We run a national postal service, and staff in our sorting centres lift mail trays by hand between conveyors and trolleys.
We invite designs for a four-axis SCARA robot arm to take over this work, 400 a year.

1. Carry 20 kg, gripper included, at 800 mm reach. Also work in to 300 mm from the first axis, and 115° to each side of straight ahead.
2. Bring the tool end from 150 mm below the pedestal's top to 200 mm above it.
3. Top speeds: shoulder 530°/s, elbow 580°/s, lift 2150 mm/s, tool rotation 1700°/s.
4. Turn the tool 270° each way, with 21.86 N m available.
5. Return to a taught point within ±0.1 mm.
6. Fit our pedestals: top 320 x 280 mm; four M12 bolts, 200 mm fore and aft by 214 mm across; two 8 mm dowels 150 mm apart, in line with the front bolts. Headroom is 1 m.
7. Take our grippers, which clamp on a round 25 h7 end 30 mm long and pass a 15 mm hose up its middle.
8. Bring two 6 mm and two 8 mm air lines, a 12-pole signal line and an 8-pole camera line from the foot to sockets on the outer half of the arm.
9. Work with our control cabinets (220 V single phase, 1.37 kW), whose 37-pole power and 17-pole encoder cables plug in at the foot.
10. Weigh no more than 60 kg, for our hoists.
11. Meet IP54; paper dust is constant.
12. Hold the load when power fails, and let a fitter at the arm lower it.
13. Leave no more than 10 mm between links that pass over each other, to keep fingers out.
14. Use motors of standard sizes, replaceable without opening shoulder or elbow; we tender spares separately.
15. The maker is a machine builder with a machine shop and sheet-metal work. It can take on one steel production mould, and two fitters build each arm.

**Design reasoning**

**What the trays ask of each axis**

1. **Load cases.** The payload alone tilts the shoulder with 200 N x 0.8 m = 160 N m. With the arm's own weight I estimate 300 N m. Stretched out, the payload's inertia is 20 x 0.8² = 12.8 kg m². The lift carries 20 kg plus about 1.3 kg of shaft and collars, or 209 N.

2. **Arm lengths: 350 + 450 mm.** Equal arms of 400 mm would fold closer, but the outer arm's deck is full. From the elbow axis, the roll drive takes 105 to 197 mm, its tension bar ends at 222, the bracket stays take 224 to 280, the lift motor plate 288 to 372, and the nut bracket starts at 384. With ±155° at the elbow, the tool folds in to 199 mm from the shoulder axis.

**Two stiff joints without a tall stack**

3. **Reducers.** A band of 0.2 mm at 800 mm is 0.86 arc minutes. A planetary gearbox with 3 arc minutes of play would allow 0.7 mm. Shoulder and elbow therefore each get a size 20 rotary-vector reducer, ratio 51. Its two angular-contact bearings also carry the arm, so no other bearing is needed.

4. **Motors.** Each joint has a 750 W servo of 2.39 N m and 5000 rpm. At 85% efficiency it gives 2.39 x 51 x 0.85 = 104 N m, and 311 N m at peak. The elbow's 580°/s needs 580 / 6 x 51 = 4930 rpm.

5. **Elbow motor on the elbow.** Putting it in the base would save 2.6 kg x 0.35² = 0.32 kg m², only 2.5% of the payload's inertia, and would add a belt through the inner arm. It stays at the joint, upside down, so both joints share one motor flange.

6. **Nested joints.** Each reducer stands in a 50 mm deep well in the inner arm. This keeps the gap between links at 8 mm without adding the reducers' height to the arm.

7. **Inner arm.** It is a hollow A356 casting 90 mm high. At the core opening underneath, the two side walls alone, at least 8.4 mm thick, see 300,000 x 45 / (2 x 8.4 x 90³ / 12) = 13 MPa at rest, and up to 59 MPa at the lift's peak (1340 N m, check 1). The casting's temper must be chosen to bear that in fatigue.

**One shaft that lifts and turns**

8. **Ball screw spline.** A separate screw, guide and rotating spindle would need three parallel members in a nose of 62 mm radius. One hollow 25 mm shaft with a screw nut and a spline nut does both motions. Its 18 mm bore passes the hose.

9. **Stroke 420 mm.** The brief's 350 mm gets a fifth more for grippers of different lengths. The tool end travels from 234 mm above the pedestal to 186 mm below it.

10. **Lead 25 mm.** At 2150 mm/s the nut turns at 5160 rpm. Pulleys of 38 and 36 teeth bring the 750 W motor down to 4890 rpm, and it gives 502 N continuously. On the same pulleys, a 50 mm lead would halve that to 251 N, with 209 N already spent on weight.

11. **Lift brake.** Its 3.2 N m holds 3.2 x 36/38 x 2π / 0.025 = 760 N. The upper collar, which must catch a falling load, is screwed to the shaft and only locked by its clamp screw.

12. **Roll drive.** A belt alone at 17.3:1 on a 22-tooth pulley would need a wheel of 380 teeth, almost a metre across. A 10:1 planetary gearhead and a 22:38 belt fit in the arm. The 400 W motor then gives 20.9 N m continuously and 63 N m at peak. The peak pulls 63 / 0.0484 = 1300 N on a belt allowed 1400 N, so each strand is set to 650 N.

**Fourteen lines past two joints**

13. **Outside, not through.** The reducers' centres are taken by their input gears. Fourteen cables and tubes rise through a stainless riser behind the shoulder and arch over in a conduit to a swivel on the elbow axis. At the limits they twist (132 + 155) / 1.1 m = 261° a metre; torsion-grade lines stand 360°.

14. **Riser against arm.** The arm's flank would touch the riser at 134.7°. A striker under the arm meets a urethane ring on the base at 132.3° and, once the ring's 2 mm wall is crushed, the steel head inside it at 133.3°. After such a stop the ring must be replaced. Stops in notches would open the 8 mm gap to 18 mm, so striker and stops are M16 screws sunk 9.5 mm, whose heads stand 6.5 mm into the gap and overlap by 5 mm. The motor's peak pushes them with 311 / 0.122 = 2550 N, or 11 MPa on the 24 x 9.5 mm of seat behind a head. Full speed is beyond them: with 20 kg at full reach, the payload's inertia alone takes the peak 101° of swing to build up, and ending that in the 2.4° before the riser would ask 311 x 101 / 2.4 = 13,100 N m, or 107 kN at the stops. The arm's own inertia adds to this. The controller must therefore brake the shoulder before its ends.

**Dust and the open shaft**

15. **Cover and guard.** Rubber and foam gaskets seal the plates and the cover. An aluminium tube round the shaft, on an O-ring, closes the belts' room. The shaft stays bare, so the nuts' own wipers are the last barrier.

**How 400 a year are made**

- Base, inner arm and outer arm: sand-cast A356, milled on their seats. The inner arm from solid would start as 508 x 158 x 90 mm, a block of about 19.5 kg. The castings need 1° of draft and 3 mm of stock on milled faces.
- Cover: injection-moulded ABS, 3 mm thick, the one steel mould. It brings screw bosses and gasket rims in one piece, which a vacuum-formed shell can't.
- Motor flanges, pulleys, collars, guard and boss cap: turned; belt grooves are then milled.
- Gearhead cradle and nut bracket: milled from aluminium plate.
- Plates, lids and brackets: laser-cut from stock sheet and bent where needed; stainless for the user panel and for the riser's plates, which are welded to a threaded stainless pipe.
- Gaskets: cut from sheet.
- Bought: reducers, servos, gearhead, screw spline, belts, seals, connectors and conduit fittings.

**Order of assembly**

1. Build both joint drives on the bench: flange, seal, motor with input gear, reducer.
2. Bolt the first into the base, then fit the inner arm. Bolt the second into the outer arm, then join the arms.
3. Fit the spline nut and its pulley in the nose.
4. Drop in the roll drive with its belt; tension it against the bar.
5. Drop in the lift motor with its belt. Lower shaft, screw nut and bracket into the belt's loop; tension it; fit the lower collar.
6. Fit the tie plate and the harness bracket with user panel; feed in the bench-made harness through the raised cover.
7. Fit cover, elbow fitting, riser, rear plate and floor lid. Set the shoulder and elbow zeros with a 6 mm gauge key.

**Service**

- The shoulder motor comes out through the floor opening, so the arm must leave its pedestal. The other motors come out upward with the cover and the harness bracket off; for the lift motor, whose belt is held between its pulley's flanges, the shaft comes out first.
- A new belt needs the shaft lifted out, but no joint opened. The shaft's top then rises to 1.02 m, above the 1 m of headroom, so the arm must leave its pedestal for this and for the lift motor too.

**Check against the brief**

1. Payload and reach: 350 + 450 = 800 mm, folding to 199 mm, ±132° at the shoulder: met by size. The reducers' moment rating is to be confirmed at 300 N m, and at up to 300 + (1506 − 209) x 0.8 = 1340 N m when the lift motor gives its peak. Inside 300 mm the controller must bar lowering, as the pedestal's corners stand about 240 mm out. With the elbow folded to 155°, the outer arm would strike the riser once the shoulder turns the same way past about 50°; the controller must bar such folds, which lie outside the range asked.
2. Tool heights: met, −186 to +234 mm.
3. Speeds: met one axis at a time by motor speed; the reducers' speed rating is to be confirmed at 97 rpm, the screw nut's at 5160 rpm. With 20 kg at full reach, the payload's inertia alone needs 101° of swing to reach 530°/s; the arm's own makes it more, so that speed suits lighter or folded moves. Lift and roll at full speed together can ask 5160 rpm of the lift motor, so the lift must then slow to about 2080 mm/s.
4. Rotation: met, ±360°. 21.86 N m: met for starts and stops; missed continuously, at 20.9 N m. Do you need 21.86 N m for longer than a start or stop? Then the roll drive needs a stronger motor, with its peak held to the present 63 N m to spare the belt, as lower gearing would take this one past its 5000 rpm at 1700°/s.
5. Repeatability: to be tested. Each arc minute of lost motion costs 0.23 mm at the shoulder and 0.13 mm at the elbow, so the reducers' order must limit it to fit the 0.2 mm band. Fully lowered, the shaft stands 471 mm out of its nut and bends about 1.2 mm under 100 N sideways, so trays should travel raised.
6. Pedestal: met, foot 276 x 240 mm, bolts 200 x 214 mm, dowels 150 mm apart. Headroom: met, 901 mm with overrun.
7. Gripper end: met by size, 25 h7, 30 mm free, 18 mm bore. Four spline grooves 1 mm deep run through the end. Do your clamps hold on that? If not, the shaft needs a plain end piece.
8. Services: met, two 6 mm and two 8 mm air unions, a 12-pin and an 8-pin connector at each end.
9. Cabinet: connectors met by pole count, 37 and 17; pin layout and encoder signals must be matched to yours. 1.37 kW to be tested on a tray cycle, since the motors' ratings add up to 2.65 kW; the controller must cap their joint draw.
10. Mass: met, about 50 kg.
11. IP54: to be tested; the open shaft is the weak spot, and needs bellows if dust or water passes the wipers.
12. Holding: met, 760 N against 209 N. Lowering: missed with the cabinet dead, as the release button needs its 24 V. The foot must get a 24 V battery that the button then switches to the lift brake, but only with the power cable plugged in: the lift motor's windings are shorted in the cabinet, and without that the load would drop instead of sinking slowly. The battery's size and its separation from the cabinet's brake output are still open.
13. Gaps between links: met, 8 mm, and 8 + 1 + 1 = 10 mm where the 6 mm wide gauge slots face each other. That leaves nothing for tolerances, so gap and slots may only be toleranced downward. Slots 2 mm deep would guide the key better but leave 12 mm; whether 1 mm guides it in the inner arm's narrow, rounded rim at the elbow must be tried. A fault at full speed near the end of the shoulder's swing can drive the arm past its stops into the riser; up to what speed they halt it is to be tested, and a speed limit near the ends that works apart from the controller must be added before release. The arm's flank still closes to about 5 mm from the riser at ±132°, so the cell needs a fence.
14. Spares: met, at the cost of the dismantling given under Service.
15. One mould: met. Two fitters at 400 a year: to be tested.

The model that follows has neither the brake battery nor the shoulder's separate speed limit yet. We can't release it for building until both are added. The roll motor and the shaft's end wait for your answers under 4 and 7.

design.py (build123d, millimetres) builds the pieces and their assembly, and ends with product, the parts list, where each made piece names the folder of its shop programs. Its other words: bodies: what moves as one, the first standing still; joins: how the copies of a body hold; joints: a tree, each at 0 in the pose drawn; stops: copies that meet at the end of a range; couples: gears, screws, belts and cables; cables: drawn only; order: each copy with the way it comes from, and how far; show: about six seconds of the product at work; stands: false if it is held, hung or bolted down; mounted: what a wall, door or bench holds; carries: the load of its use; yearly: how many are made in a year; spec: the ratings, loads, sizes and flows of such a product; drives: what moves each axis; tools: tool points with their payload; unit: two parts of one bought reducer or screw. Part 1 of 4:

FILE: design.py
"""Four-axis SCARA robot, 800 mm reach, 20 kg payload.

Sizes are in the robot's own frame: J1 is the z axis and the stretched arm points along +x.
Pieces of the outer arm are measured from the J2 axis, on that arm's underside.
"""

import functools
import math
from typing import NamedTuple

from build123d import *


# ---- Axes
ARM1, ARM2 = 350, 450
SHOULDER_RANGE, ELBOW_RANGE, ROLL_RANGE, STROKE = 132, 155, 360, 420
OVERRUN = 3  # from each end of the stroke to its damper
ZERO_W, ZERO_DEPTH, ZERO_Y = 6, 1, 30  # slots on both sides of J1 and J2, which a 6 mm gauge key enters at zero
JOINT_GAP = 8  # air between two links, too narrow for a finger
DRAFT, STOCK, LEAD_IN = 1, 3, 0.5  # of the castings; lead-in chamfer of seats
PITCH = {3: 0.5, 4: 0.7, 5: 0.8, 6: 1, 8: 1.25, 10: 1.5, 16: 2}
CLEARANCE = {3: 3.4, 4: 4.5, 5: 5.5, 6: 6.6, 10: 11}
THIN, SHEET, PLATE, THICK_PLATE = 1.52, 2.28, 3.04, 6.35  # stock sheet
END_LOCK, BRACKET_LOCK, PANEL_LOCK = (9, 5.4, 1.8), (7.6, 4.4, 1.8), (6.2, 3.1, 0.8)  # outside, bore and height of the lock washers under screws that clamp thin plate

# ---- Base
BASE_H, COLUMN_R, BOX_HALF, BOX_REAR, BOX_BLEND = 224, 96.5, 91, 172, 20
FLANGE_FRONT, FLANGE_HALF, FLANGE_T, FLANGE_CORNER = 104, 120, 20, 10
CHANNEL_W, CHANNEL_H = 170, 5  # relief between the two foot rails
BOLT_D, BOLT_FRONT, BOLT_PITCH, BOLT_SPAN = 14, 85, 200, 214  # for four M12 floor bolts on ISO 7089 washers
DOWEL_D, DOWEL_SPAN = 8, 150  # 8 H7, for ISO 2338 pins
BASE_WALL, BASE_FLOOR, BASE_DECK = 11, 14, 16
WINDOW_W, WINDOW_H, WINDOW_Z = 124, 148, 114  # service opening at the rear
REAR_PLATE_W, REAR_PLATE_H, GASKET_T, GASKET_SEATED = 160, 182, 1.5, 1.25
HATCH_X, HATCH_L, HATCH_W = -139.5, 42, 62  # under the riser plate
FLOOR_HOLE_D, FLOOR_LID_D, FLOOR_LID_PCD = 120, 152, 136  # the J1 motor comes out downward
EARTH_LOBE_W, EARTH_SINK = 16, 5  # on the service opening's sill
STOP_R, STOP_ANGLE, STOP_SEAT_D, STOP_SINK = 122, 144.55, 24.5, 9.5  # J1's swing ends between sunk M16 screws, whose heads stand 6.5 mm into the joint's gap
STOP_RING = 28, 24, 6  # outside, bore and height of the urethane round the two heads in the base
RISER_X, RISER_D, RISER_BORE, RISER_TOP = -141, 42.4, 35.2, 390  # pipe DN 32
RISER_PLATE_FRONT, RISER_PLATE_HALVES, RISER_FOOT = -96, (39, 63), (52, 72)
CONDUIT_D, CONDUIT_THREAD, CONDUIT_GRIP = 42.5, 40, 14  # M40 x 1.5 fittings

# ---- Drive of J1 and J2, from the face that its motor flange is bolted to
CASE_D, CASE_PCD, CASE_SCREWS, CASE_T = 145, 135, 16, 20  # size 20 rotary-vector reducer
CASE_SPIGOT_D, CASE_BODY_D, CARRIER_D = 123, 124, 105
CARRIER_PCD, CARRIER_SPREAD, CARRIER_Z, CARRIER_PILOT = 80, 26, 61, 3
REDUCER_RATIO = 51
ADAPTER_T, ADAPTER_PILOT_D, ADAPTER_PILOT_H, ADAPTER_REGISTER = 16, 112, 26, 8
GREASE_D, GREASE_FLOOR, GREASE_PLUG_R = 100, -4, 47
GEAR_HUB_D, GEAR_TOP, SEAL_D, SEAL_W, SEAL_SEAT = 35, 44, 75, 10, -15
WEEP_D, WEEP_Z = 3, -21.5  # lets out what passes the seal, before it reaches the motor

# ---- Inner arm, from J1 on its underside
INNER_Z, INNER_H, INNER_R, INNER_EDGE = BASE_H + JOINT_GAP, 90, 79, 2.5
WELL_D, WELL_DEPTH = 147, CARRIER_Z - JOINT_GAP - CARRIER_PILOT
RECESS_D, RECESS_DEPTH, RIB_T, HUB_D, HUB_BORE = 143, 18, 5, 32, 21
SPOT_D, SPOT_DEPTH = 17.5, 1
INNER_WALL, LID_X, LID_L, LID_W, LID_LAP, LID_SINK = 9, 192, 76, 80, 12, 2.4  # core opening underneath
BUFFER_X, BUFFER_Y, BUFFER_D, BUFFER_H = 242, 26, 22, 6.5
STRIKER_BOSS_D, STRIKER_BOSS_T = 34, 31  # for the M16 screw whose head ends J1's swing

# ---- Outer arm
OUTER_Z, SEAM, DECK = INNER_Z + INNER_H + JOINT_GAP, 78, 82
ELBOW_R, NOSE_R, NOSE_HOLE_Z = 76, 62, (8, 53)
NOSE_TAP_L, NOSE_PLUG_SINK = 8.5, 1.5  # from the nose's tip at the seam, which stands ahead of the drafted wall
OUTER_WALL, OUTER_FLOOR, OUTER_PAD, LEDGE_T = 7, 5, 16, 10
OPENING_HALF, OPENING_FLARE_X, OPENING_NOSE_R = 44, 350, 49  # the belts drop in through the deck
STRIKER_SEAT_D, STRIKER_SINK = 16.5, 3.5  # for the M10 screw whose head ends J2's swing
REBATE, SEAM_GAP, SKIRT_T, LEDGE_Y = 5.5, 1, 1.2, 52  # the cover's skirt hides its gasket
SEAL_T, GASKET_W = 1, 3  # the thin foam gaskets as squeezed
FOAM_T, FOAM_SEATED = 4, 2.8  # the thick one under the cover's rim

# ---- Cover
COVER_WALL, COVER_RIB, COVER_BOSS_D, COVER_DRAFT, COVER_EDGE = 3, 1.8, 12, 0.75, 15
ARCH_X, ARCH_TOP, ARCH_R = 55, 282, 880
SHOULDER_X, SHOULDER_Z = (10, 470), (199, 106)  # crest and trough of the S-shaped shoulder
SHOULDER_RISE, SHOULDER_IN = (12, 17), (2.5, 12)  # at the elbow and at the nose
BOSS_D, BOSS_BLEND, CAP_TOP, CAP_H = 64, 4, 233, 8
BOSS_TOP = CAP_TOP - CAP_H - SEAL_T
CAP_THREAD, CAP_PITCH, CAP_RUN_OUT = 54, 1, 1.6  # M54 x 1
GUARD_D, GUARD_BORE, GUARD_FLANGE_T, GUARD_O_RING, GUARD_CORD = 56.5, 50.8, 4, 52, 1.5
PANEL_X, PANEL_SINK, PANEL_WINDOW, PANEL_L, PANEL_W = 243, 8, (92, 62, 4), 116, 84
PANEL_SCREWS, FITTING_SCREWS, FITTING_HOLE_D = (104, 74), (56, 56), 59
COVER_SCREW_D, COVER_SCREW_L, COVER_SCREW_THREAD_L, COVER_SPOT_D = 4, 6, 4, 8.4  # M3 shoulder screws, which tighten on steel and not on the plastic

# ---- Harness bracket and its two stays
BRACKET_TOP, BRACKET_REAR, BRACKET_REAR_TOE, BRACKET_BEND, BEND_K = 269.5, -48, -68, 3.5, 0.43
BRACKET_HALVES = 23, 34, 43  # foot, top, slope
STAY_X, STAY_Y, STAY_L, STAY_TOE, STAY_SCREWS = 252, 41.5, 56, 16.5, 40

# ---- Anchors of the harness, under the riser and in the outer arm
SLEEVE_D, SLEEVE_T, SLEEVE_L, TIE_W, TIE_T, TIE_PITCH = 35.2, 1.5, 24, 4.8, 1.3, 12
TONGUE_W, TONGUE_WAIST, TONGUE_END = 18, 12, 14  # lies flat against the sleeve
RISER_TIE_DROP, ANCHOR_X, ANCHOR_Z, ANCHOR_SCREW_X, ANCHOR_TOE = 16, 64, 140, 58, 20

# ---- Ball screw spline, size 25
SHAFT_D, SHAFT_BORE, LEAD, SHAFT_END, SHAFT_TOP = 25, 18, 25, -96, 568  # tool end 25 h7
SHAFT_THREAD, SHAFT_PITCH, SHAFT_THREAD_L = 24, 1.5, 12  # M24 x 1.5 for the upper collar
NUT_D, RING_D, RING_H, NUT_FLANGE_D, NUT_FLANGE_T, NUT_TAIL_D = 45, 56, 18, 72, 6, 40
NUT_PCD, NUT_PULLEY_PCD, SPLINE_NUT_L, SCREW_NUT_L = 64, 36, 67, 55
NUT_FACE, PULLEY_PILOT, PULLEY_WEB = 22, 2, 6  # the face that carries a pulley, from the flange
DAMPER_T, DROP_DAMPER_T = 4, 8  # under the spline nut, and on the screw nut
UPPER_COLLAR, LOWER_COLLAR = (SHAFT_THREAD, 47, 10), (SHAFT_D, 43, 14)  # bore, diameter, height
COLLAR_SLIT, COLLAR_SCREW_R, COLLAR_SEAT = 1.5, 16, 5

# ---- Belt drives of J3 and J4
ROLL_X, LIFT_X = 151, 330
LIFT_TEETH, SCREW_TEETH, ROLL_TEETH, SPLINE_TEETH = 38, 36, 22, 38
LIFT_BELT_Z, ROLL_BELT_Z, GROOVE_FLANK = 56, 20.75, 6  # lower edges; the flare of a groove's flanks
LIFT_PULLEY_W, ROLL_PULLEY_W, PULLEY_SPACER_L, SMALL_FLANGE_D, LARGE_FLANGE_D, END_WASHER_D = 17.5, 21.5, 11, 62, 66, 28
MOTOR_PLATE_L, MOTOR_PLATE_SLOTS, PLATE_HALF, SLOT_TRAVEL, JACK_GAP, JACK_Z = 84, 52, 59, 5, 12, 5
CRADLE_L, CRADLE_T, CRADLE_SLOTS, CUP_D, CUP_BORE, CUP_FLOOR_T, GEARHEAD_DROP = 92, 10, 64, 82, 72, 5, 28
TENSION_BAR_W, TENSION_BAR_T = 12.7, 9.525  # stock flat bar
TENSION_BAR_X = ROLL_X + CRADLE_L / 2 + JACK_GAP + TENSION_BAR_W / 2
NUT_PLATE_REAR, NUT_PLATE_R, NUT_PLATE_T = LIFT_X + MOTOR_PLATE_L / 2 + JACK_GAP, 57.5, 12
NUT_PILOT_D, NUT_PILOT_H, NUT_PLATE_SCREWS_X, NUT_PLATE_SCREWS_Y = 102, 3, (392, 414), 52.5

# ---- Planetary gearhead of J4, size 70, from its output face
GEARHEAD_RATIO, GEARHEAD_D, GEARHEAD_BODY_L, GEARHEAD_L = 10, 70, 52, 78
GEARHEAD_PILOT_D, GEARHEAD_PILOT_H, GEARHEAD_PCD, GEARHEAD_THREAD_L, GEARHEAD_HUB_D = 52, 5, 62, 12, 32
GEARHEAD_SHAFT_D, GEARHEAD_SHAFT_L, GEARHEAD_SHOULDER, GEARHEAD_KEY, GEARHEAD_KEY_L = 16, 35, 11, 5, 20

# ---- Battery board
BOARD_L, BOARD_W, BOARD_T, BOARD_SCREWS, BOARD_AT, STANDOFF_L = 80, 40, 1.6, (72, 32), (36, 28), 12
CELL_Y, CELL_D, CELL_L, HOLDER_WALL, CLIP_L = -8, 14.3, 50.3, 1.2, 16  # AA size
HOLDER_L, HOLDER_W, HOLDER_PINS, PIN_HOLE_D = 57, 16.9, 52, 1
PEG_D, HOLDER_PEGS = 2.4, [(-23.25, 6), (23.25, -6)]


class Servo(NamedTuple):
    """Catalogue sizes of an AC servo motor."""
    square: float
    flange: float
    spigot: float
    pcd: float
    screw: int
    stator: float
    brake: float
    encoder: float
    shaft: float
    shaft_l: float
    shoulder: float
    key: float
    key_l: float


ARM_SERVO = Servo(80, 8, 70, 90, 6, 96, 0, 24, 19, 35, 4, 6, 22)  # 750 W
LIFT_SERVO = Servo(80, 8, 70, 90, 6, 80, 32, 22, 19, 35, 4, 6, 16)  # 750 W with brake
WRIST_SERVO = Servo(60, 7, 50, 70, 5, 72, 32, 22, 14, 30, 4, 5, 16)  # 400 W with brake


class Belt(NamedTuple):
    """Catalogue sizes of a round-tooth belt, and of the grooves that it runs in."""
    pitch: float
    width: float
    back: float
    pitch_line: float
    groove_depth: float
    floor_radius: float
    tip_radius: float


LIFT_BELT = Belt(5, 15, 1.7, 0.57, 2.16, 1.63, 0.48)  # HTD 5M
ROLL_BELT = Belt(8, 20, 2.2, 0.69, 3.6, 2.6, 0.8)  # HTD 8M


# ======================================================================= helpers

def up(z):
    return Plane.XY.offset(z)


def down(z):
    return Plane((0, 0, z), (1, 0, 0), (0, 0, -1))


def circle_of(pcd, count, start=0, x=0):
    return [polar(pcd / 2, start + 360 * k / count, x) for k in range(count)]


def polar(r, angle, x=0):
    return x + r * math.cos(math.radians(angle)), r * math.sin(math.radians(angle))


def pairs(xs, y):
    return [(x, side * y) for x in xs for side in (1, -1)]


def corners(length, width, x=0):
    return pairs((x - length / 2, x + length / 2), width / 2)


def lean(height, angle=DRAFT):
    return height * math.tan(math.radians(angle))


class Holes(NamedTuple):
    """Like holes in a face whose normal points out of the metal. kind: drill, flat, ream or tap."""
    face: Plane
    at: list
    d: float
    depth: float
    kind: str = "drill"
    blind: bool = False

    @property
    def drilled(self):
        """Depth of the full drill: a blind thread has three more pitches under it."""
        return self.depth + (3 * PITCH[self.d] if self.kind == "tap" and self.blind else 0)

    def seats(self, height=0):
        """Places for the screws, at a height over the face."""
        return [self.face.location * Pos(x, y, height) for x, y in self.at]


def mirrored(r, angle):
    return [polar(r, angle), polar(r, -angle)]


def rod(d, z0, z1, at=((0, 0),), mode=Mode.ADD):
    with Locations(*[(x, y, (z0 + z1) / 2) for x, y in at]):
        Cylinder(d / 2, abs(z1 - z0), mode=mode)


def bore(d, z0, z1, at=((0, 0),)):
    rod(d, z0, z1, at, Mode.SUBTRACT)


def drill(*sets):
    for holes in sets:
        with Locations(*holes.seats(-holes.depth / 2)):
            Cylinder(holes.d / 2, holes.depth, mode=Mode.SUBTRACT)
        if holes.drilled > holes.depth:
            with Locations(*holes.seats(-holes.drilled / 2)):
                Cylinder((holes.d - PITCH[holes.d]) / 2, holes.drilled, mode=Mode.SUBTRACT)


def countersunk(places, d, depth):
    """Through holes for ISO 10642 screws, whose heads lie 0.1 under the face."""
    top, hole = 1.12 * d + 0.1, CLEARANCE[d] / 2
    for place in places:
        spin([(0, 1), (0, -depth), (hole, -depth), (hole, hole - top), (top + 1, 1)], Mode.SUBTRACT, place)


def chamfered(outline):
    """An outline of (r, z) corners; a third number chamfers that corner."""
    points = []
    for before, corner, after in zip(outline[-1:] + outline[:-1], outline, outline[1:] + outline[:1]):
        here = Vector(*corner[:2])
        ends = [here + (Vector(*other[:2]) - here).normalized() * corner[2] for other in (before, after)] if len(corner) > 2 else [here]
        points += [(p.X, p.Y) for p in ends]
    return points


def spin(outline, mode=Mode.ADD, at=Location()):
    with BuildSketch(Plane.XZ) as section:
        Polygon(*chamfered(outline), align=None)
    revolve(section.sketch.moved(at), Axis(at.position, Plane(at).z_dir), mode=mode)


def ring_outline(inside, outside, z0, z1, edge=0.3):
    return [(inside / 2, z0, edge), (outside / 2, z0, edge), (outside / 2, z1, edge), (inside / 2, z1, edge)]


def seat(face, x, d, depth):
    """A bored seat with a lead-in."""
    spin([(0, 0), (0, -depth), (d / 2, -depth), (d / 2, -LEAD_IN), (d / 2 + LEAD_IN, 0)], Mode.SUBTRACT, face.location * Pos(x, 0))


def link_plan(face, r0, r1, length):
    """Two round ends and the lines that touch both."""
    slant = math.degrees(math.asin((r0 - r1) / length))
    (x0, y0), (x1, y1) = polar(r0, 90 - slant), polar(r1, 90 - slant, length)
    with BuildSketch(face) as plan:
        with BuildLine():
            ThreePointArc((x0, y0), (-r0, 0), (x0, -y0))
            Line((x0, -y0), (x1, -y1))
            ThreePointArc((x1, -y1), (length + r1, 0), (x1, y1))
            Line((x1, y1), (x0, y0))
        make_face()
    return plan.sketch


def pad(face, length, width, radius, x=0, y=0):
    with BuildSketch(face) as plan:
        with Locations((x, y)):
            RectangleRounded(length, width, radius)
    return plan.sketch


def zero_slot(face, x0, x1, y=0):
    with BuildSketch(face) as plan:
        with Locations(((x0 + x1) / 2, y)):
            SlotOverall(x1 - x0, ZERO_W)
    return plan.sketch


def level_edges(shape, z):
    return [e for e in shape.edges() if abs(e.position_at(0).Z - z) < 1e-4 and abs(e.position_at(0.5).Z - z) < 1e-4]


# ======================================================================= base

REAR_FACE = Plane((-BOX_REAR, 0, WINDOW_Z), (0, -1, 0), (-1, 0, 0))
CASE_AT = circle_of(CASE_PCD, CASE_SCREWS, 180 / CASE_SCREWS)
FLOOR_BOLTS = Holes(down(0), pairs((BOLT_FRONT - BOLT_PITCH, BOLT_FRONT), BOLT_SPAN / 2), BOLT_D, FLANGE_T + 4)
FLOOR_DOWELS = Holes(down(CHANNEL_H), pairs([BOLT_FRONT], DOWEL_SPAN / 2), DOWEL_D, FLANGE_T - CHANNEL_H, "ream")
BASE_CASE_TAPS = Holes(up(BASE_H), CASE_AT, 6, BASE_DECK, "tap")
BASE_STOP_SEATS = Holes(up(BASE_H), mirrored(STOP_R, STOP_ANGLE), STOP_SEAT_D, STOP_SINK, "flat", True)
BASE_STOP_TAPS = Holes(up(BASE_H - STOP_SINK), BASE_STOP_SEATS.at, 16, 21, "tap", True)
BASE_ZERO = zero_slot(up(BASE_H), 70, 100, -ZERO_Y)
RISER_PLATE_TAPS = Holes(up(BASE_H), pairs([-102.5], 33.5) + pairs([-165], 52), 4, 10, "tap", True)
USER_TAPS = Holes(up(BASE_H), pairs([-164], 75), 5, 10, "tap", True)
REAR_TAPS = Holes(REAR_FACE, pairs((-70, 0, 70), 82) + pairs((-70, 70), 27), 4, BASE_WALL + 1, "tap")
BASE_EARTH_SEAT = Holes(REAR_FACE, [(0, (EARTH_LOBE_W - WINDOW_H) / 2)], EARTH_LOBE_W + 2, EARTH_SINK, "flat", True)
BASE_EARTH_TAP = Holes(REAR_FACE.offset(-EARTH_SINK), BASE_EARTH_SEAT.at, 4, BASE_WALL - EARTH_SINK, "tap")
FLOOR_LID_TAPS = Holes(down(CHANNEL_H), circle_of(FLOOR_LID_PCD, 6, 30), 4, BASE_FLOOR - CHANNEL_H, "tap")


def column_plan(z, inset, rear):
    """The column and the box behind it, at height z."""
    inset += lean(z - FLANGE_T)
    with BuildSketch(up(z)) as plan:
        with Locations(Rot(0, 0, 180)):
            Circle(COLUMN_R - inset)
        Rectangle(rear, 2 * (BOX_HALF - inset), align=(Align.MAX, Align.CENTER))
        fillet([v for v in plan.vertices() if -rear / 2 < v.X < 0], BOX_BLEND + inset)
    return plan.sketch


def base_outside(stock=0):
    """The base as the sand forms it; stock lies on foot, top and rear."""
    top, rear = BASE_H + stock, lambda z: BOX_REAR + (2 * stock - lean(z + stock) if stock else 0)
    with BuildPart() as part:
        flanges = []
        for z in (-stock, FLANGE_T):
            with BuildSketch(up(z), mode=Mode.PRIVATE) as flange:
                with Locations((-rear(z), 0)):
                    Rectangle(rear(z) + FLANGE_FRONT - lean(z), 2 * (FLANGE_HALF - lean(z)), align=(Align.MIN, Align.CENTER))
                fillet(flange.vertices().group_by(Axis.X)[-1], FLANGE_CORNER)
            flanges.append(flange.sketch)
        loft(flanges, ruled=True)
        loft([column_plan(z, 0, rear(z)) for z in (FLANGE_T, top)], ruled=True)
        fillet([e for e in level_edges(part, FLANGE_T) if 1 - BOX_REAR < e.position_at(0.5).X < COLUMN_R + 1 and abs(e.position_at(0.5).Y) < COLUMN_R + 1], 3)
    return part.part


def base_room():
    """The cored room for the J1 motor and the harness, with its openings."""
    ceiling, rear = BASE_H - BASE_DECK, BOX_REAR - BASE_WALL
    with BuildPart() as part:
        loft([column_plan(z, BASE_WALL, rear) for z in (BASE_FLOOR, ceiling)], ruled=True)
        fillet(level_edges(part, BASE_FLOOR) + level_edges(part, ceiling) + [e for e in part.edges() if e.position_at(0.5).X < 0.1 - rear and abs(e.tangent_at(0.5).Z) > 0.9], 4)
        bore(STRIKER_BOSS_D, ceiling - 25, ceiling, BASE_STOP_TAPS.at)  # bosses under the stops
        mouth = REAR_FACE.offset(3 * STOCK)
        extrude(pad(mouth, WINDOW_W, WINDOW_H, 12) - pad(mouth, EARTH_LOBE_W, 2 * EARTH_LOBE_W, 7, 0, -WINDOW_H / 2), BASE_WALL + 4 * STOCK, dir=(1, 0, 0))
        extrude(pad(up(ceiling - 5), HATCH_L, HATCH_W, 12, HATCH_X), BASE_DECK + 5 + STOCK)
        rod(FLOOR_HOLE_D, -STOCK, BASE_FLOOR + 1)
        rod(ADAPTER_PILOT_D - 2 * STOCK, ceiling - 5, BASE_H + STOCK)
    return part.part


def make_base():
    with BuildPart() as part:
        add(base_outside())
        add(base_room(), mode=Mode.SUBTRACT)
        Box(3 * BOX_REAR, CHANNEL_W, 2 * CHANNEL_H, mode=Mode.SUBTRACT)
        seat(up(BASE_H), 0, ADAPTER_PILOT_D, BASE_DECK + 1)
        extrude(BASE_ZERO, -ZERO_DEPTH, mode=Mode.SUBTRACT)
        drill(FLOOR_BOLTS, FLOOR_DOWELS, BASE_CASE_TAPS, BASE_STOP_SEATS, BASE_STOP_TAPS, RISER_PLATE_TAPS, USER_TAPS, REAR_TAPS, BASE_EARTH_SEAT, BASE_EARTH_TAP, FLOOR_LID_TAPS)
    return part.part


# ======================================================================= inner arm

CARRIER_AT = [polar(CARRIER_PCD / 2, side + k * CARRIER_SPREAD) for side in (90, 270) for k in (-1, 0, 1)]
RECESS_FLOOR = INNER_H - RECESS_DEPTH
WEB_T = RECESS_FLOOR - WELL_DEPTH - CARRIER_PILOT
INNER_ENDS = Plane.XY, Plane((ARM1, 0, INNER_H), (-1, 0, 0), (0, 0, -1))  # J2's end is J1's, upside down
CARRIER_SPOTS = [Holes(end.offset(RECESS_FLOOR), CARRIER_AT, SPOT_D, SPOT_DEPTH, "flat", True) for end in INNER_ENDS]
CARRIER_HOLES = [Holes(end.offset(RECESS_FLOOR), CARRIER_AT, CLEARANCE[10], WEB_T) for end in INNER_ENDS]
GREASE_TAPS = [Holes(end.offset(RECESS_FLOOR), [(0, 0)], 10, WEB_T, "tap") for end in INNER_ENDS]
BUFFER_TAPS = Holes(up(INNER_H), pairs([BUFFER_X], BUFFER_Y), 10, 15, "tap", True)
INNER_STRIKER_SEAT = Holes(down(0), [(STOP_R, 0)], STOP_SEAT_D, STOP_SINK, "flat", True)
INNER_STRIKER = Holes(down(STOP_SINK), INNER_STRIKER_SEAT.at, 16, STRIKER_BOSS_T - STOP_SINK, "tap")
INNER_ZEROS = zero_slot(down(0), 72, 108, ZERO_Y), zero_slot(up(INNER_H), ARM1 + 68, ARM1 + 86)
LID_TAPS = Holes(down(LID_SINK), corners(LID_L + LID_LAP - 4, LID_W + LID_LAP - 4, LID_X), 3, INNER_WALL - LID_SINK, "tap")


def lid_plan(inset=0, x=LID_X):
    """The outline of the pocket in which the lid lies flush."""
    return pad(up(0), LID_L + 2 * (LID_LAP - inset), LID_W + 2 * (LID_LAP - inset), 10 - min(inset, 1), x)


def recess(stock=0):
    """The hollow over a reducer's output screws, between four ribs and a hub."""
    height = RECESS_DEPTH + stock
    foot, top = lean(RECESS_DEPTH, 2), lean(stock, 2)
    with BuildPart() as part:
        sections = []
        for z, grow in ((0, foot), (height, -top)):
            with BuildSketch(up(RECESS_FLOOR + z), mode=Mode.PRIVATE) as quarter:
                with Locations(Rot(0, 0, 180)):
                    Circle(RECESS_D / 2 - grow)
                    Circle(HUB_D / 2 + grow, mode=Mode.SUBTRACT)
                with Locations(((RIB_T / 2 + grow) * math.sqrt(2), 0)):
                    Polygon((0, 0), (RECESS_D, -RECESS_D), (RECESS_D, RECESS_D), align=None, mode=Mode.INTERSECT)
                fillet(quarter.vertices(), 3)
            sections.append(quarter.sketch)
        pocket = loft(sections, ruled=True, mode=Mode.PRIVATE)
        with PolarLocations(0, 4):
            add(pocket.solid().fillet(2, level_edges(pocket, RECESS_FLOOR)))
        spin([(0, RECESS_FLOOR), (HUB_BORE / 2 - foot, RECESS_FLOOR), (HUB_BORE / 2 + top, RECESS_FLOOR + height), (0, RECESS_FLOOR + height)])
    return part.part


def inner_arm_outside(stock=0):
    """The inner arm without its hollows; stock lies on the underside."""
    with BuildPart() as part:
        loft([link_plan(up(z), INNER_R - lean(z), INNER_R - lean(z), ARM1) for z in (-stock, INNER_H)], ruled=True)
        fillet(level_edges(part, INNER_H), INNER_EDGE)
    return part.part


def inner_arm_room():
    """The cored hollow of the beam, with its opening underneath."""
    ceiling = INNER_H - INNER_WALL
    with BuildPart() as part:
        with BuildSketch(up(INNER_WALL)) as plan:
            Rectangle(ARM1, 2 * (INNER_R - 1 - INNER_WALL), align=(Align.MIN, Align.CENTER))
            with Locations(Rot(0, 0, 180), Pos(ARM1, 0)):
                Circle(WELL_D / 2 + INNER_WALL - 2, mode=Mode.SUBTRACT)
            fillet(plan.vertices(), 8)
        extrude(amount=ceiling - INNER_WALL)
        fillet(level_edges(part, INNER_WALL) + level_edges(part, ceiling), 4)
        bore(22, ceiling - 15, ceiling, BUFFER_TAPS.at)
        bore(STRIKER_BOSS_D, INNER_WALL, STRIKER_BOSS_T, INNER_STRIKER.at)
        extrude(pad(up(-STOCK), LID_L, LID_W, 20, LID_X), INNER_WALL + STOCK + 1)
    return part.part


def make_inner_arm():
    with BuildPart() as part:
        add(inner_arm_outside())
        add([inner_arm_room(), *[recess().moved(end.location) for end in INNER_ENDS]], mode=Mode.SUBTRACT)
        for face, x in ((down(0), 0), (up(INNER_H), ARM1)):
            spin([(0, 0), (0, -WELL_DEPTH), (WELL_D / 2, -WELL_DEPTH), (WELL_D / 2, 0)], Mode.SUBTRACT, face.location * Pos(x, 0))
            seat(face.offset(-WELL_DEPTH), x, CARRIER_D, CARRIER_PILOT)
        extrude(lid_plan(), LID_SINK, mode=Mode.SUBTRACT)
        for slot in INNER_ZEROS:
            extrude(slot, -ZERO_DEPTH, mode=Mode.SUBTRACT)
        drill(*CARRIER_SPOTS, *CARRIER_HOLES, *GREASE_TAPS, BUFFER_TAPS, INNER_STRIKER_SEAT, INNER_STRIKER, LID_TAPS)
    return part.part


# ======================================================================= outer arm

REBATE_FLOOR = SEAM - SEAM_GAP
OUTER_CASE_TAPS = Holes(down(0), CASE_AT, 6, OUTER_PAD, "tap")
SPLINE_TAPS = Holes(down(0), circle_of(NUT_PCD, 6, 0, ARM2), 4, OUTER_PAD, "tap")
OUTER_STRIKER_SEAT = Holes(down(0), [(math.hypot(ARM1 - BUFFER_X, BUFFER_Y), 0)], STRIKER_SEAT_D, STRIKER_SINK, "flat", True)
OUTER_STRIKER = Holes(down(STRIKER_SINK), OUTER_STRIKER_SEAT.at, 10, OUTER_PAD - STRIKER_SINK, "tap")
OUTER_ZERO = zero_slot(down(0), 75, 97)
CRADLE_TAPS = Holes(up(DECK), corners(CRADLE_SLOTS, 2 * LEDGE_Y, ROLL_X), 5, LEDGE_T, "tap")
TENSION_BAR_TAPS = Holes(up(DECK), pairs([TENSION_BAR_X], LEDGE_Y), 5, LEDGE_T, "tap")
LIFT_PLATE_TAPS = Holes(up(DECK), corners(MOTOR_PLATE_SLOTS, 2 * LEDGE_Y, LIFT_X), 5, LEDGE_T, "tap")
NUT_PLATE_TAPS = Holes(up(DECK), pairs(NUT_PLATE_SCREWS_X, NUT_PLATE_SCREWS_Y), 5, LEDGE_T, "tap")
BRACKET_TAPS = Holes(up(DECK), pairs([BRACKET_REAR_TOE + 7], 16), 4, LEDGE_T, "tap")
STAY_TAPS = Holes(up(DECK), corners(STAY_SCREWS, 2 * LEDGE_Y, STAY_X), 4, LEDGE_T, "tap")
ANCHOR_TAPS = Holes(up(DECK), pairs([ANCHOR_SCREW_X], LEDGE_Y), 4, LEDGE_T, "tap")
NOSE_TAPS = [Holes(Plane((ARM2 + NOSE_R, 0, z), (0, 1, 0), (1, 0, 0)), [(0, 0)], 4, NOSE_TAP_L, "tap", z < OUTER_PAD) for z in NOSE_HOLE_Z]


def outer_plan(z, inset=0):
    inset += lean(SEAM - z)
    return link_plan(up(z), ELBOW_R - inset, NOSE_R - inset, ARM2)


def seam_plan(z, inset):
    return link_plan(up(z), ELBOW_R - inset, NOSE_R - inset, ARM2)


def outer_arm_outside(stock=0):
    """The outer arm as the sand forms it; stock lies on the underside and the deck."""
    with BuildPart() as part:
        loft([outer_plan(-stock), outer_plan(DECK + stock)], ruled=True)
    return part.part


def deck_opening(z):
    """The way in between the ledges that carry the motor plates."""
    with BuildSketch(up(z)) as plan:
        side = [(0, OPENING_HALF), (OPENING_FLARE_X, OPENING_HALF), (ARM2, OPENING_NOSE_R)]
        Polygon(*[(x, -y) for x, y in side], *side[::-1], align=None)
        Circle(ADAPTER_PILOT_D / 2 + 1)
        with Locations(Pos(ARM2, 0) * Rot(0, 0, 180)):
            Circle(OPENING_NOSE_R)
        fillet([v for v in plan.vertices() if abs(v.Y) > 1 and v.X < OPENING_FLARE_X - 1], 10)
    return plan.sketch


def outer_arm_room():
    """The cored room for the belts, with its openings."""
    ceiling = DECK - LEDGE_T
    with BuildPart() as part:
        loft([outer_plan(z, OUTER_WALL) for z in (OUTER_FLOOR, ceiling)], ruled=True)
        fillet(level_edges(part, OUTER_FLOOR) + level_edges(part, ceiling), 3)
        for x, r in ((0, ELBOW_R), (ARM2, NOSE_R - 2)):  # pads for the reducer and the spline nut
            spin([(0, 0), (r + OUTER_PAD, 0), (r, OUTER_PAD), (0, OUTER_PAD)], Mode.SUBTRACT, Pos(x, 0))
        bore(26, 0, OUTER_PAD, OUTER_STRIKER.at)
        extrude(deck_opening(ceiling - 4), LEDGE_T + 4 + STOCK)
        rod(ADAPTER_PILOT_D - 2 * STOCK, -STOCK, OUTER_PAD + 1)
        rod(RING_D - 2 * STOCK, -STOCK, OUTER_PAD + 1, [(ARM2, 0)])
    return part.part


def make_outer_arm():
    with BuildPart() as part:
        add(outer_arm_outside())
        add(outer_arm_room(), mode=Mode.SUBTRACT)
        extrude(seam_plan(REBATE_FLOOR, -5) - seam_plan(REBATE_FLOOR, REBATE), DECK - REBATE_FLOOR, dir=(0, 0, 1), mode=Mode.SUBTRACT)  # the cover's gasket lies here
        seat(down(0), 0, ADAPTER_PILOT_D, OUTER_PAD + 1)
        seat(down(0), ARM2, RING_D, OUTER_PAD + 1)
        seat(up(DECK), ARM2, NUT_PILOT_D, LEDGE_T + 1)
        extrude(OUTER_ZERO, -ZERO_DEPTH, mode=Mode.SUBTRACT)
        drill(OUTER_CASE_TAPS, SPLINE_TAPS, OUTER_STRIKER_SEAT, OUTER_STRIKER, CRADLE_TAPS, TENSION_BAR_TAPS, LIFT_PLATE_TAPS, NUT_PLATE_TAPS, BRACKET_TAPS, STAY_TAPS, ANCHOR_TAPS, *NOSE_TAPS)
    return part.part


# ======================================================================= cover

PANEL_SLOPE = math.degrees(math.asin((PANEL_X - ARCH_X) / ARCH_R))
PANEL_FACE = Plane(Pos(ARCH_X, 0, ARCH_TOP - ARCH_R) * Rot(0, PANEL_SLOPE, 0) * Pos(0, 0, ARCH_R - PANEL_SINK))
COVER_HOLES = [Holes(face.offset(height), corners(*pattern), CLEARANCE[COVER_SCREW_D], height)  # the screws round the window also pass through the user panel
               for face, pattern, height in ((PANEL_FACE, PANEL_SCREWS, COVER_SCREW_L - SHEET), (up(BRACKET_TOP), FITTING_SCREWS, COVER_SCREW_L))]


def shoulder(x):
    """Height of the S-shaped line along the cover's flank."""
    (crest_x, trough_x), (crest, trough) = SHOULDER_X, SHOULDER_Z
    return trough + (crest - trough) * (1 + math.cos(math.pi * (x - crest_x) / (trough_x - crest_x))) / 2


def cover_ring(r0, r1, height):
    """A line round the cover at height(x): the elbow's end, a flank, the nose and the other flank."""
    turn = 90 - math.degrees(math.asin((r0 - r1) / ARM2))
    (x0, y0), (x1, y1) = polar(r0, turn), polar(r1, turn, ARM2)
    runs = (lambda t: polar(r0, turn + t * (360 - 2 * turn)), lambda t: (x0 + t * (x1 - x0), -y0 - t * (y1 - y0)),
            lambda t: polar(r1, (2 * t - 1) * turn, ARM2), lambda t: (x1 + t * (x0 - x1), y1 + t * (y0 - y1)))
    edges, steps = [], [k / 16 for k in range(17)]
    for run in runs:
        spot = lambda t: Vector(*run(t), height(run(t)[0]))
        ways = [(spot(t + 1e-5) - spot(t - 1e-5)) / 2e-5 for t in (0, 1)]
        edges.append(Edge.make_spline([spot(t) for t in steps], ways, parameters=steps, scale=False))
    return Wire(edges)


@functools.cache
def cover_body(wall=0):
    """The cover's outer shape, or with a wall the room inside it."""
    ends, above = (ELBOW_R, NOSE_R), ARCH_TOP + 10
    rise = lambda x: SHOULDER_RISE[0] + (SHOULDER_RISE[1] - SHOULDER_RISE[0]) * x / ARM2
    radii = lambda heights, inset: [r - wall - i - lean(z - SEAM, COVER_DRAFT) for r, z, i in zip(ends, heights, inset)]
    rings = [cover_ring(*radii([SEAM - wall] * 2, (0, 0)), lambda x: SEAM - wall),
             cover_ring(*radii(SHOULDER_Z, (0, 0)), lambda x: shoulder(x) - wall / 4),
             cover_ring(*radii(SHOULDER_Z, SHOULDER_IN), lambda x: shoulder(x) + rise(x) - wall / 4),
             cover_ring(*radii([above] * 2, SHOULDER_IN), lambda x: above)]
    with BuildPart() as part:
        add(Solid.make_loft(rings, ruled=True))
        with Locations(Pos(ARCH_X, 0, ARCH_TOP - ARCH_R) * Rot(90, 0, 0)):
            Cylinder(ARCH_R - wall, 4 * ELBOW_R, mode=Mode.INTERSECT)
        fillet(part.faces().filter_by(GeomType.CYLINDER).edges(), COVER_EDGE - wall)
        r, foot, top = BOSS_D / 2 - wall, SHOULDER_Z[1] + 30, BOSS_TOP + wall
        spin([(0, foot), (r + lean(BOSS_TOP - foot), foot), (r - lean(wall), top), (0, top)], at=Pos(ARM2, 0))
        flank = part.faces().filter_by(GeomType.CONE).sort_by(SortBy.AREA)[-1]
        fillet([e for e in flank.edges() if e.geom_type not in (GeomType.CIRCLE, GeomType.LINE)], BOSS_BLEND + wall)
    return part.part


def upright(face, plan, z, angle=DRAFT):
    """A drafted prism from a plan on a (sloping) face up to height z; the plan is (length, width, radius), and a negative angle narrows it."""
    length, width, radius = plan
    grow, level = lean(z - face.origin.Z, angle), Plane((face.origin.X, face.origin.Y, z))
    return Solid.make_loft([pad(face, length, width, radius).wire(), pad(level, length * face.x_dir.X + 2 * grow, width + 2 * grow, radius + grow).wire()], ruled=True)


def posts(holes, height, d):
    """Drafted round posts along the mould's pull, which rise from a height over the (sloping) face of some holes."""
    cones = [Solid.make_cone(d / 2, d / 2 + lean(20), 20, Plane(place.position - Vector(0, 0, 4))) for place in holes.seats(height)]
    return [cone.split(holes.face.offset(height), Keep.TOP) for cone in cones]


def cover_frames():
    """The rims that press the gaskets on panel and harness bracket, and the screw bosses that stop them."""
    length, width, radius = PANEL_WINDOW
    with BuildPart() as part:
        add(upright(PANEL_FACE.offset(SEAL_T), (length + 2 * COVER_RIB, width + 2 * COVER_RIB, radius + COVER_RIB), ARCH_TOP))
        add(Solid.make_cone(FITTING_HOLE_D / 2 + COVER_RIB, FITTING_HOLE_D / 2 + COVER_RIB + lean(15), 15, up(BRACKET_TOP + SEAL_T)))
        for holes in COVER_HOLES:
            add(posts(holes, -holes.depth, COVER_BOSS_D))
        with Locations(Pos(ARCH_X, 0, ARCH_TOP - ARCH_R) * Rot(90, 0, 0)):
            Cylinder(ARCH_R - COVER_WALL / 2, 4 * ELBOW_R, mode=Mode.INTERSECT)
    return part.part


def cover_windows():
    """The openings for the user panel and the conduit fitting, and the wells of the screws' heads."""
    return [upright(PANEL_FACE.offset(SEAL_T), PANEL_WINDOW, ARCH_TOP + 5), Solid.make_cone(FITTING_HOLE_D / 2, FITTING_HOLE_D / 2 + 0.4, 20, up(BRACKET_TOP + SEAL_T)),
            *[well for holes in COVER_HOLES for well in posts(holes, 0, COVER_SPOT_D)]]


def cover_step():
    """The room behind the skirt, whose ceiling presses the gasket."""
    with BuildPart() as part:
        extrude(seam_plan(REBATE_FLOOR, SKIRT_T), FOAM_SEATED, dir=(0, 0, 1))
    return part.part


def make_cover():
    with BuildPart() as part:
        add(cover_body())
        add([cover_body(COVER_WALL), cover_step()], mode=Mode.SUBTRACT)
        add(cover_frames())
        add(cover_windows(), mode=Mode.SUBTRACT)
        drill(*COVER_HOLES)
    return part.part


COVER_GASKET_INSETS = SKIRT_T + 0.2, REBATE - 0.1


def make_cover_gasket():
    outside, inside = COVER_GASKET_INSETS
    with BuildPart() as part:
        extrude(seam_plan(0, outside) - seam_plan(0, inside), FOAM_T, dir=(0, 0, 1))
    return part.part


def make_panel_gasket():
    length, width, radius = PANEL_WINDOW
    with BuildPart() as part:
        with BuildSketch():
            RectangleRounded(length + 2 * GASKET_W, width + 2 * GASKET_W, radius + GASKET_W)
            RectangleRounded(length, width, radius, mode=Mode.SUBTRACT)
        extrude(amount=GASKET_T)
    return part.part


def make_swivel_gasket():
    return disc(FITTING_HOLE_D + 2 * GASKET_W, FITTING_HOLE_D - 2, GASKET_T)


# The guard walls the belts' room off from the shaft: the screw nut's screws hold its sealed foot, and the cap on its top holds the cover's nose down
GUARD_Z = DECK + NUT_PLATE_T + NUT_FLANGE_T
GUARD_L, GUARD_GROOVE_D, GUARD_GROOVE_H = CAP_TOP - GUARD_Z, GUARD_O_RING + 2 * GUARD_CORD + 0.2, 1.15
GUARD_HOLES = Holes(up(GUARD_FLANGE_T), circle_of(NUT_PCD, 6), CLEARANCE[4], GUARD_FLANGE_T)


def make_guard_gasket():
    return disc(BOSS_D - 0.4, BOSS_D - 2 * COVER_WALL, GASKET_T)


def make_shaft_guard():
    with BuildPart() as part:
        spin([(GUARD_BORE / 2, GUARD_GROOVE_H), (GUARD_GROOVE_D / 2, GUARD_GROOVE_H), (GUARD_GROOVE_D / 2, 0), (NUT_FLANGE_D / 2, 0, 0.3), (NUT_FLANGE_D / 2, GUARD_FLANGE_T),
              (GUARD_D / 2, GUARD_FLANGE_T), (GUARD_D / 2, GUARD_L - CAP_H), (CAP_THREAD / 2, GUARD_L - CAP_H), (CAP_THREAD / 2, GUARD_L, LEAD_IN), (GUARD_BORE / 2, GUARD_L, 0.3)])
        drill(GUARD_HOLES)
    return part.part


def cap_outline(bore_d=CAP_THREAD):
    """The plain mouth passes over the run-out of the guard's thread, and seats on its shoulder."""
    mouth = CAP_THREAD / 2 + 0.2
    return [(mouth, 0), (BOSS_D / 2, 0, 0.3), (BOSS_D / 2, CAP_H, 1.5), (bore_d / 2, CAP_H, mouth - bore_d / 2), (bore_d / 2, CAP_RUN_OUT), (mouth, CAP_RUN_OUT)]


def make_boss_cap():
    with BuildPart() as part:
        spin(cap_outline())
    return part.part


# ======================================================================= plates of the base

# Where each connector sits in the rear plate and in the user panel, with its thread
REAR_PORTS = {"power": (-24, -2, 36), "encoder": (-40, 45, 20), "user": (18, -28, 16), "camera": (46, -28, 16),
              "air 8 left": (-44, -58, 14), "air 6 left": (-20, -58, 12), "air 6 right": (20, -58, 12), "air 8 right": (44, -58, 14)}
PANEL_PORTS = {"user": (11, 14, 16), "camera": (11, -14, 16), "button": (34, -14, 12),
               "air 8 left": (-33, 14, 14), "air 6 left": (-12, 14, 12), "air 6 right": (-12, -14, 12), "air 8 right": (-33, -14, 14)}
PORT_PLAY, PORT_SEAL_T, PORT_SEAL_SEATED, STANDOFF_D = 0.4, 1, 0.8, 4.2
STANDOFF_HOLES = Holes(up(SHEET), [(BOARD_AT[0] + y, BOARD_AT[1] + x) for x, y in corners(*BOARD_SCREWS)], STANDOFF_D, SHEET)
REAR_EARTH_HOLE = Holes(up(SHEET), [(-52, -36)], 4, SHEET)
FLOOR_LID_HOLES = Holes(up(PLATE), FLOOR_LID_TAPS.at, CLEARANCE[4], PLATE)
ARM_LID_HOLES = Holes(up(SHEET), [(x - LID_X, y) for x, y in LID_TAPS.at], CLEARANCE[3], SHEET)
PANEL_FIXING = [(side * (PANEL_L / 2 - 5), 0) for side in (1, -1)]


def holed(sketch, *sets):
    """A flat pattern less round holes, given as (diameter, places)."""
    with BuildSketch() as flat:
        add(sketch)
        for d, places in sets:
            with Locations(*places):
                Circle(d / 2, mode=Mode.SUBTRACT)
    return flat.sketch


def port_holes(ports):
    return [(thread + PORT_PLAY, [(x, y)]) for x, y, thread in ports.values()]


def rear_plate_flat():
    return holed(pad(up(0), REAR_PLATE_W, REAR_PLATE_H, 6), (CLEARANCE[4], REAR_TAPS.at), *port_holes(REAR_PORTS))


def make_rear_plate():
    with BuildPart() as part:
        extrude(rear_plate_flat(), SHEET)
        drill(STANDOFF_HOLES, REAR_EARTH_HOLE)
    return part.part


def make_rear_gasket():
    with BuildPart() as part:
        extrude(holed(pad(up(0), REAR_PLATE_W, REAR_PLATE_H, 6) - pad(up(0), WINDOW_W + 2, WINDOW_H + 2, 12), (CLEARANCE[4], REAR_TAPS.at)), GASKET_T)
    return part.part


def floor_lid_flat():
    return Face(Wire.make_circle(FLOOR_LID_D / 2))


def make_floor_lid():
    with BuildPart() as part:
        extrude(floor_lid_flat(), PLATE)
        countersunk(FLOOR_LID_HOLES.seats(), 4, PLATE)
    return part.part


def make_floor_gasket():
    with BuildPart() as part:
        extrude(holed(floor_lid_flat(), (FLOOR_HOLE_D + 2, [(0, 0)]), (CLEARANCE[4], FLOOR_LID_HOLES.at)), GASKET_T)
    return part.part


def riser_plate_flat():
    front, rear = RISER_PLATE_FRONT - RISER_X, -BOX_REAR + 1 - RISER_X
    narrow, wide = RISER_PLATE_HALVES
    with BuildSketch() as flat:
        Polygon((front, -narrow), (front, narrow), (rear, wide), (rear, -wide), align=None)
        fillet(flat.vertices(), 3)
    return holed(flat.sketch, (CLEARANCE[4], [(x - RISER_X, y) for x, y in RISER_PLATE_TAPS.at]))


def make_riser_plate():
    with BuildPart() as part:
        extrude(holed(riser_plate_flat(), (RISER_BORE, [(0, 0)])), PLATE)
    return part.part


def make_riser_gasket():
    with BuildPart() as part:
        extrude(riser_plate_flat() - pad(up(0), HATCH_L + 2, HATCH_W + 2, 12, HATCH_X - RISER_X), GASKET_T)
    return part.part


def make_riser_foot():
    with BuildPart() as part:
        extrude(holed(pad(up(0), *RISER_FOOT, 4), (RISER_D + 0.3, [(0, 0)])), SHEET)
    return part.part


def tie_waists(x):
    """The notches that keep two cable ties on a tongue, each side of x."""
    with Locations(*corners(TIE_PITCH, TONGUE_W, x)):
        RectangleRounded(TIE_W + 1, TONGUE_W - TONGUE_WAIST, 0.4, mode=Mode.SUBTRACT)


def make_riser_tie_plate():
    with BuildPart() as part:
        with BuildSketch() as flat:
            Rectangle(RISER_TIE_DROP + TONGUE_END, TONGUE_W, align=(Align.MIN, Align.CENTER))
            fillet(flat.vertices().group_by(Axis.X)[-1], 3)
            tie_waists(RISER_TIE_DROP)
        extrude(amount=PLATE)
    return part.part


RISER_L, RELIEF_W, RELIEF_D = RISER_TOP - BASE_H - GASKET_SEATED - PLATE, 3.15, 37.8
RISER_THREAD_END = RISER_L - CONDUIT_GRIP - 2


def make_riser():
    with BuildPart() as part:
        spin([(RISER_BORE / 2, 0, 0.5), (RISER_D / 2, 0, 0.5), (RISER_D / 2, RISER_THREAD_END - RELIEF_W), (RELIEF_D / 2, RISER_THREAD_END - RELIEF_W), (RELIEF_D / 2, RISER_THREAD_END),
              (CONDUIT_THREAD / 2, RISER_THREAD_END), (CONDUIT_THREAD / 2, RISER_L, 1), (RISER_BORE / 2, RISER_L, 0.5)])
    return part.part


def make_arm_lid():
    with BuildPart() as part:
        extrude(lid_plan(0.6, 0), SHEET)
        countersunk(ARM_LID_HOLES.seats(), 3, SHEET)
    return part.part


def make_battery_board():
    with BuildPart() as part:
        extrude(holed(pad(up(0), BOARD_L, BOARD_W, 3), (3.2, corners(*BOARD_SCREWS)), (PEG_D + 0.2, [(x, y + CELL_Y) for x, y in HOLDER_PEGS]),
                      (PIN_HOLE_D, [(side * HOLDER_PINS / 2, CELL_Y) for side in (1, -1)])), BOARD_T)
    return part.part


# ======================================================================= motor flange of J1 and J2

FIT, CASTING_FIT = 0.04, 0.1  # a pilot's play in a bored seat, and in a milled one
MOTOR_FLANGE = [(ARM_SERVO.spigot / 2, -ADAPTER_PILOT_H, LEAD_IN), ((ADAPTER_PILOT_D - CASTING_FIT) / 2, -ADAPTER_PILOT_H, 1), ((ADAPTER_PILOT_D - CASTING_FIT) / 2, 0), (CASE_D / 2, 0, LEAD_IN),
                (CASE_D / 2, ADAPTER_T, LEAD_IN), (CASE_SPIGOT_D / 2, ADAPTER_T, 1), (CASE_SPIGOT_D / 2, ADAPTER_T - ADAPTER_REGISTER), (GREASE_D / 2, ADAPTER_T - ADAPTER_REGISTER, LEAD_IN),
                (GREASE_D / 2, GREASE_FLOOR), (SEAL_D / 2, GREASE_FLOOR, 1), (SEAL_D / 2, SEAL_SEAT), (ARM_SERVO.spigot / 2, SEAL_SEAT)]
PILOT_O_RING, PILOT_GROOVE_Z, PILOT_GROOVE_W = 109, -8, 2.65
ADAPTER_HOLES = Holes(up(ADAPTER_T), CASE_AT, CLEARANCE[6], ADAPTER_T)
ARM_SERVO_TAPS = Holes(down(-ADAPTER_PILOT_H), circle_of(ARM_SERVO.pcd, 4, 45), ARM_SERVO.screw, 14, "tap", True)
DRAIN_TAP = Holes(down(-ADAPTER_PILOT_H), [(0, GREASE_PLUG_R)], 6, ADAPTER_PILOT_H + GREASE_FLOOR, "tap")
WEEP_HOLE = Holes(Plane((ADAPTER_PILOT_D / 2, 0, WEEP_Z), (0, 1, 0), (1, 0, 0)), [(0, 0)], WEEP_D, (ADAPTER_PILOT_D - ARM_SERVO.spigot) / 2 + 1)


def make_motor_flange():
    with BuildPart() as part:
        spin(MOTOR_FLANGE)
        spin([(r, PILOT_GROOVE_Z + side * PILOT_GROOVE_W / 2) for r, side in ((PILOT_O_RING / 2, 1), (CASE_D / 2, 1), (CASE_D / 2, -1), (PILOT_O_RING / 2, -1))], Mode.SUBTRACT)
        drill(ADAPTER_HOLES, ARM_SERVO_TAPS, DRAIN_TAP, WEEP_HOLE)
    return part.part

# ======================================================================= belt drives

def tip_r(belt, teeth):
    return teeth * belt.pitch / math.tau - belt.pitch_line


def groove_centre(belt, teeth):
    """From the axis to the centre of a groove's round floor."""
    return tip_r(belt, teeth) - belt.groove_depth + belt.floor_radius


def groove_flank(belt, teeth):
    """The +y side of a groove on +x: where its floor ends, where its straight flank ends, the centre of the tip radius, and where that meets the rim."""
    along, across, rim = Vector(*polar(1, GROOVE_FLANK)), Vector(*polar(1, GROOVE_FLANK + 90)), tip_r(belt, teeth) + 0.01
    foot = Vector(groove_centre(belt, teeth), 0) + across * belt.floor_radius
    beside = foot + across * belt.tip_radius
    flank = math.sqrt((rim - belt.tip_radius) ** 2 - beside.dot(across) ** 2) - beside.dot(along)
    centre = beside + along * flank
    return [(p.X, p.Y) for p in (foot, foot + along * flank, centre, centre.normalized() * rim)]


def cut_teeth(belt, teeth, z0, z1):
    foot, top, _, rim = groove_flank(belt, teeth)
    with BuildSketch() as groove:
        with BuildLine():
            RadiusArc((tip_r(belt, teeth) - belt.groove_depth, 0), foot, belt.floor_radius)
            Line(foot, top)
            RadiusArc(top, rim, -belt.tip_radius)
            Polyline(rim, (rim[0] + 1, rim[1]), (rim[0] + 1, 0))
            mirror(about=Plane.XZ)
        make_face()
    with BuildSketch(up(z0)) as grooves:
        with PolarLocations(0, teeth, 180 / teeth):
            add(groove.sketch)
    extrude(grooves.sketch, z1 - z0, dir=(0, 0, 1), mode=Mode.SUBTRACT)


def keyway_top(shaft, key):
    """From the axis to the floor of a hub's keyway, DIN 6885."""
    return shaft / 2 + key / 2 - 0.2


def cut_keyway(shaft, key, z0, z1):
    with Locations((0, 0, z0)):
        Box(keyway_top(shaft, key), key, z1 - z0, align=(Align.MIN, Align.CENTER, Align.MIN), mode=Mode.SUBTRACT)


def keyseat_floor(shaft, key):
    return shaft / 2 - key / 2 - 0.5


def cut_keyseat(shaft, key, length, z):
    """The seat of a DIN 6885 key, centred at height z on the +x side."""
    with BuildSketch(Plane.YZ.offset(keyseat_floor(shaft, key))) as slot:
        with Locations((0, z)):
            SlotOverall(length, key, rotation=90)
    extrude(slot.sketch, key, mode=Mode.SUBTRACT)


def motor_pulley_outline(belt, teeth, width, shaft):
    return ring_outline(shaft, 2 * tip_r(belt, teeth), 0, width)


def motor_pulley(belt, teeth, width, shaft, key):
    with BuildPart() as part:
        spin(motor_pulley_outline(belt, teeth, width, shaft))
        cut_teeth(belt, teeth, 0, width)
        cut_keyway(shaft, key, 0, width)
    return part.part


ROLL_MOTOR_PULLEY = ROLL_BELT, ROLL_TEETH, ROLL_PULLEY_W, GEARHEAD_SHAFT_D, GEARHEAD_KEY
LIFT_MOTOR_PULLEY = LIFT_BELT, LIFT_TEETH, LIFT_PULLEY_W, LIFT_SERVO.shaft, LIFT_SERVO.key


def make_roll_motor_pulley():
    return motor_pulley(*ROLL_MOTOR_PULLEY)


def make_lift_motor_pulley():
    return motor_pulley(*LIFT_MOTOR_PULLEY)


def disc(outside, hole, thickness):
    with BuildPart() as part:
        with BuildSketch():
            Circle(outside / 2)
            Circle(hole / 2, mode=Mode.SUBTRACT)
        extrude(amount=thickness)
    return part.part


def make_small_belt_flange():
    return disc(SMALL_FLANGE_D, GEARHEAD_SHAFT_D + 0.3, THIN)


def make_large_belt_flange():
    return disc(LARGE_FLANGE_D, LIFT_SERVO.shaft + 0.3, THIN)


PULLEY_SPACER = ring_outline(LIFT_SERVO.shaft + 0.1, 26, 0, PULLEY_SPACER_L)


def make_pulley_spacer():
    with BuildPart() as part:
        spin(PULLEY_SPACER)
    return part.part


def make_end_washer():
    return disc(END_WASHER_D, CLEARANCE[5], PLATE)


# The pulleys of the two nuts: z = 0 is the face that lies on the nut
NUT_PULLEY_HOLES = Holes(down(0), circle_of(NUT_PULLEY_PCD, 6), CLEARANCE[5], PULLEY_WEB)
SCREW_PULLEY_TEETH, SPLINE_PULLEY_TEETH = (-PULLEY_PILOT, 16.5), (-PULLEY_PILOT, 19.5)


def nut_pulley_outline(belt, teeth, z0, z1, hollow_d):
    rim, hole = tip_r(belt, teeth), SHAFT_D / 2 + 1
    return [(rim, z0, 0.3), (rim, z1, 0.3), (hollow_d / 2, z1, 0.3), (hollow_d / 2, PULLEY_WEB), (hole, PULLEY_WEB, 0.3), (hole, 0, 0.3), (NUT_D / 2, 0), (NUT_D / 2, z0, LEAD_IN)]


SCREW_PULLEY = nut_pulley_outline(LIFT_BELT, SCREW_TEETH, *SCREW_PULLEY_TEETH, 47)
SPLINE_PULLEY = nut_pulley_outline(ROLL_BELT, SPLINE_TEETH, *SPLINE_PULLEY_TEETH, 72)


def make_screw_pulley():
    with BuildPart() as part:
        spin(SCREW_PULLEY)
        cut_teeth(LIFT_BELT, SCREW_TEETH, *SCREW_PULLEY_TEETH)
        drill(NUT_PULLEY_HOLES)
    return part.part


def make_spline_pulley():
    with BuildPart() as part:
        spin(SPLINE_PULLEY)
        cut_teeth(ROLL_BELT, SPLINE_TEETH, *SPLINE_PULLEY_TEETH)
        drill(NUT_PULLEY_HOLES)
    return part.part


def slotted(sketch, places):
    """A plate less the slots in which it slides to tension its belt."""
    with BuildSketch() as flat:
        add(sketch)
        with Locations(*places):
            SlotCenterToCenter(SLOT_TRAVEL, CLEARANCE[5], mode=Mode.SUBTRACT)
    return flat.sketch
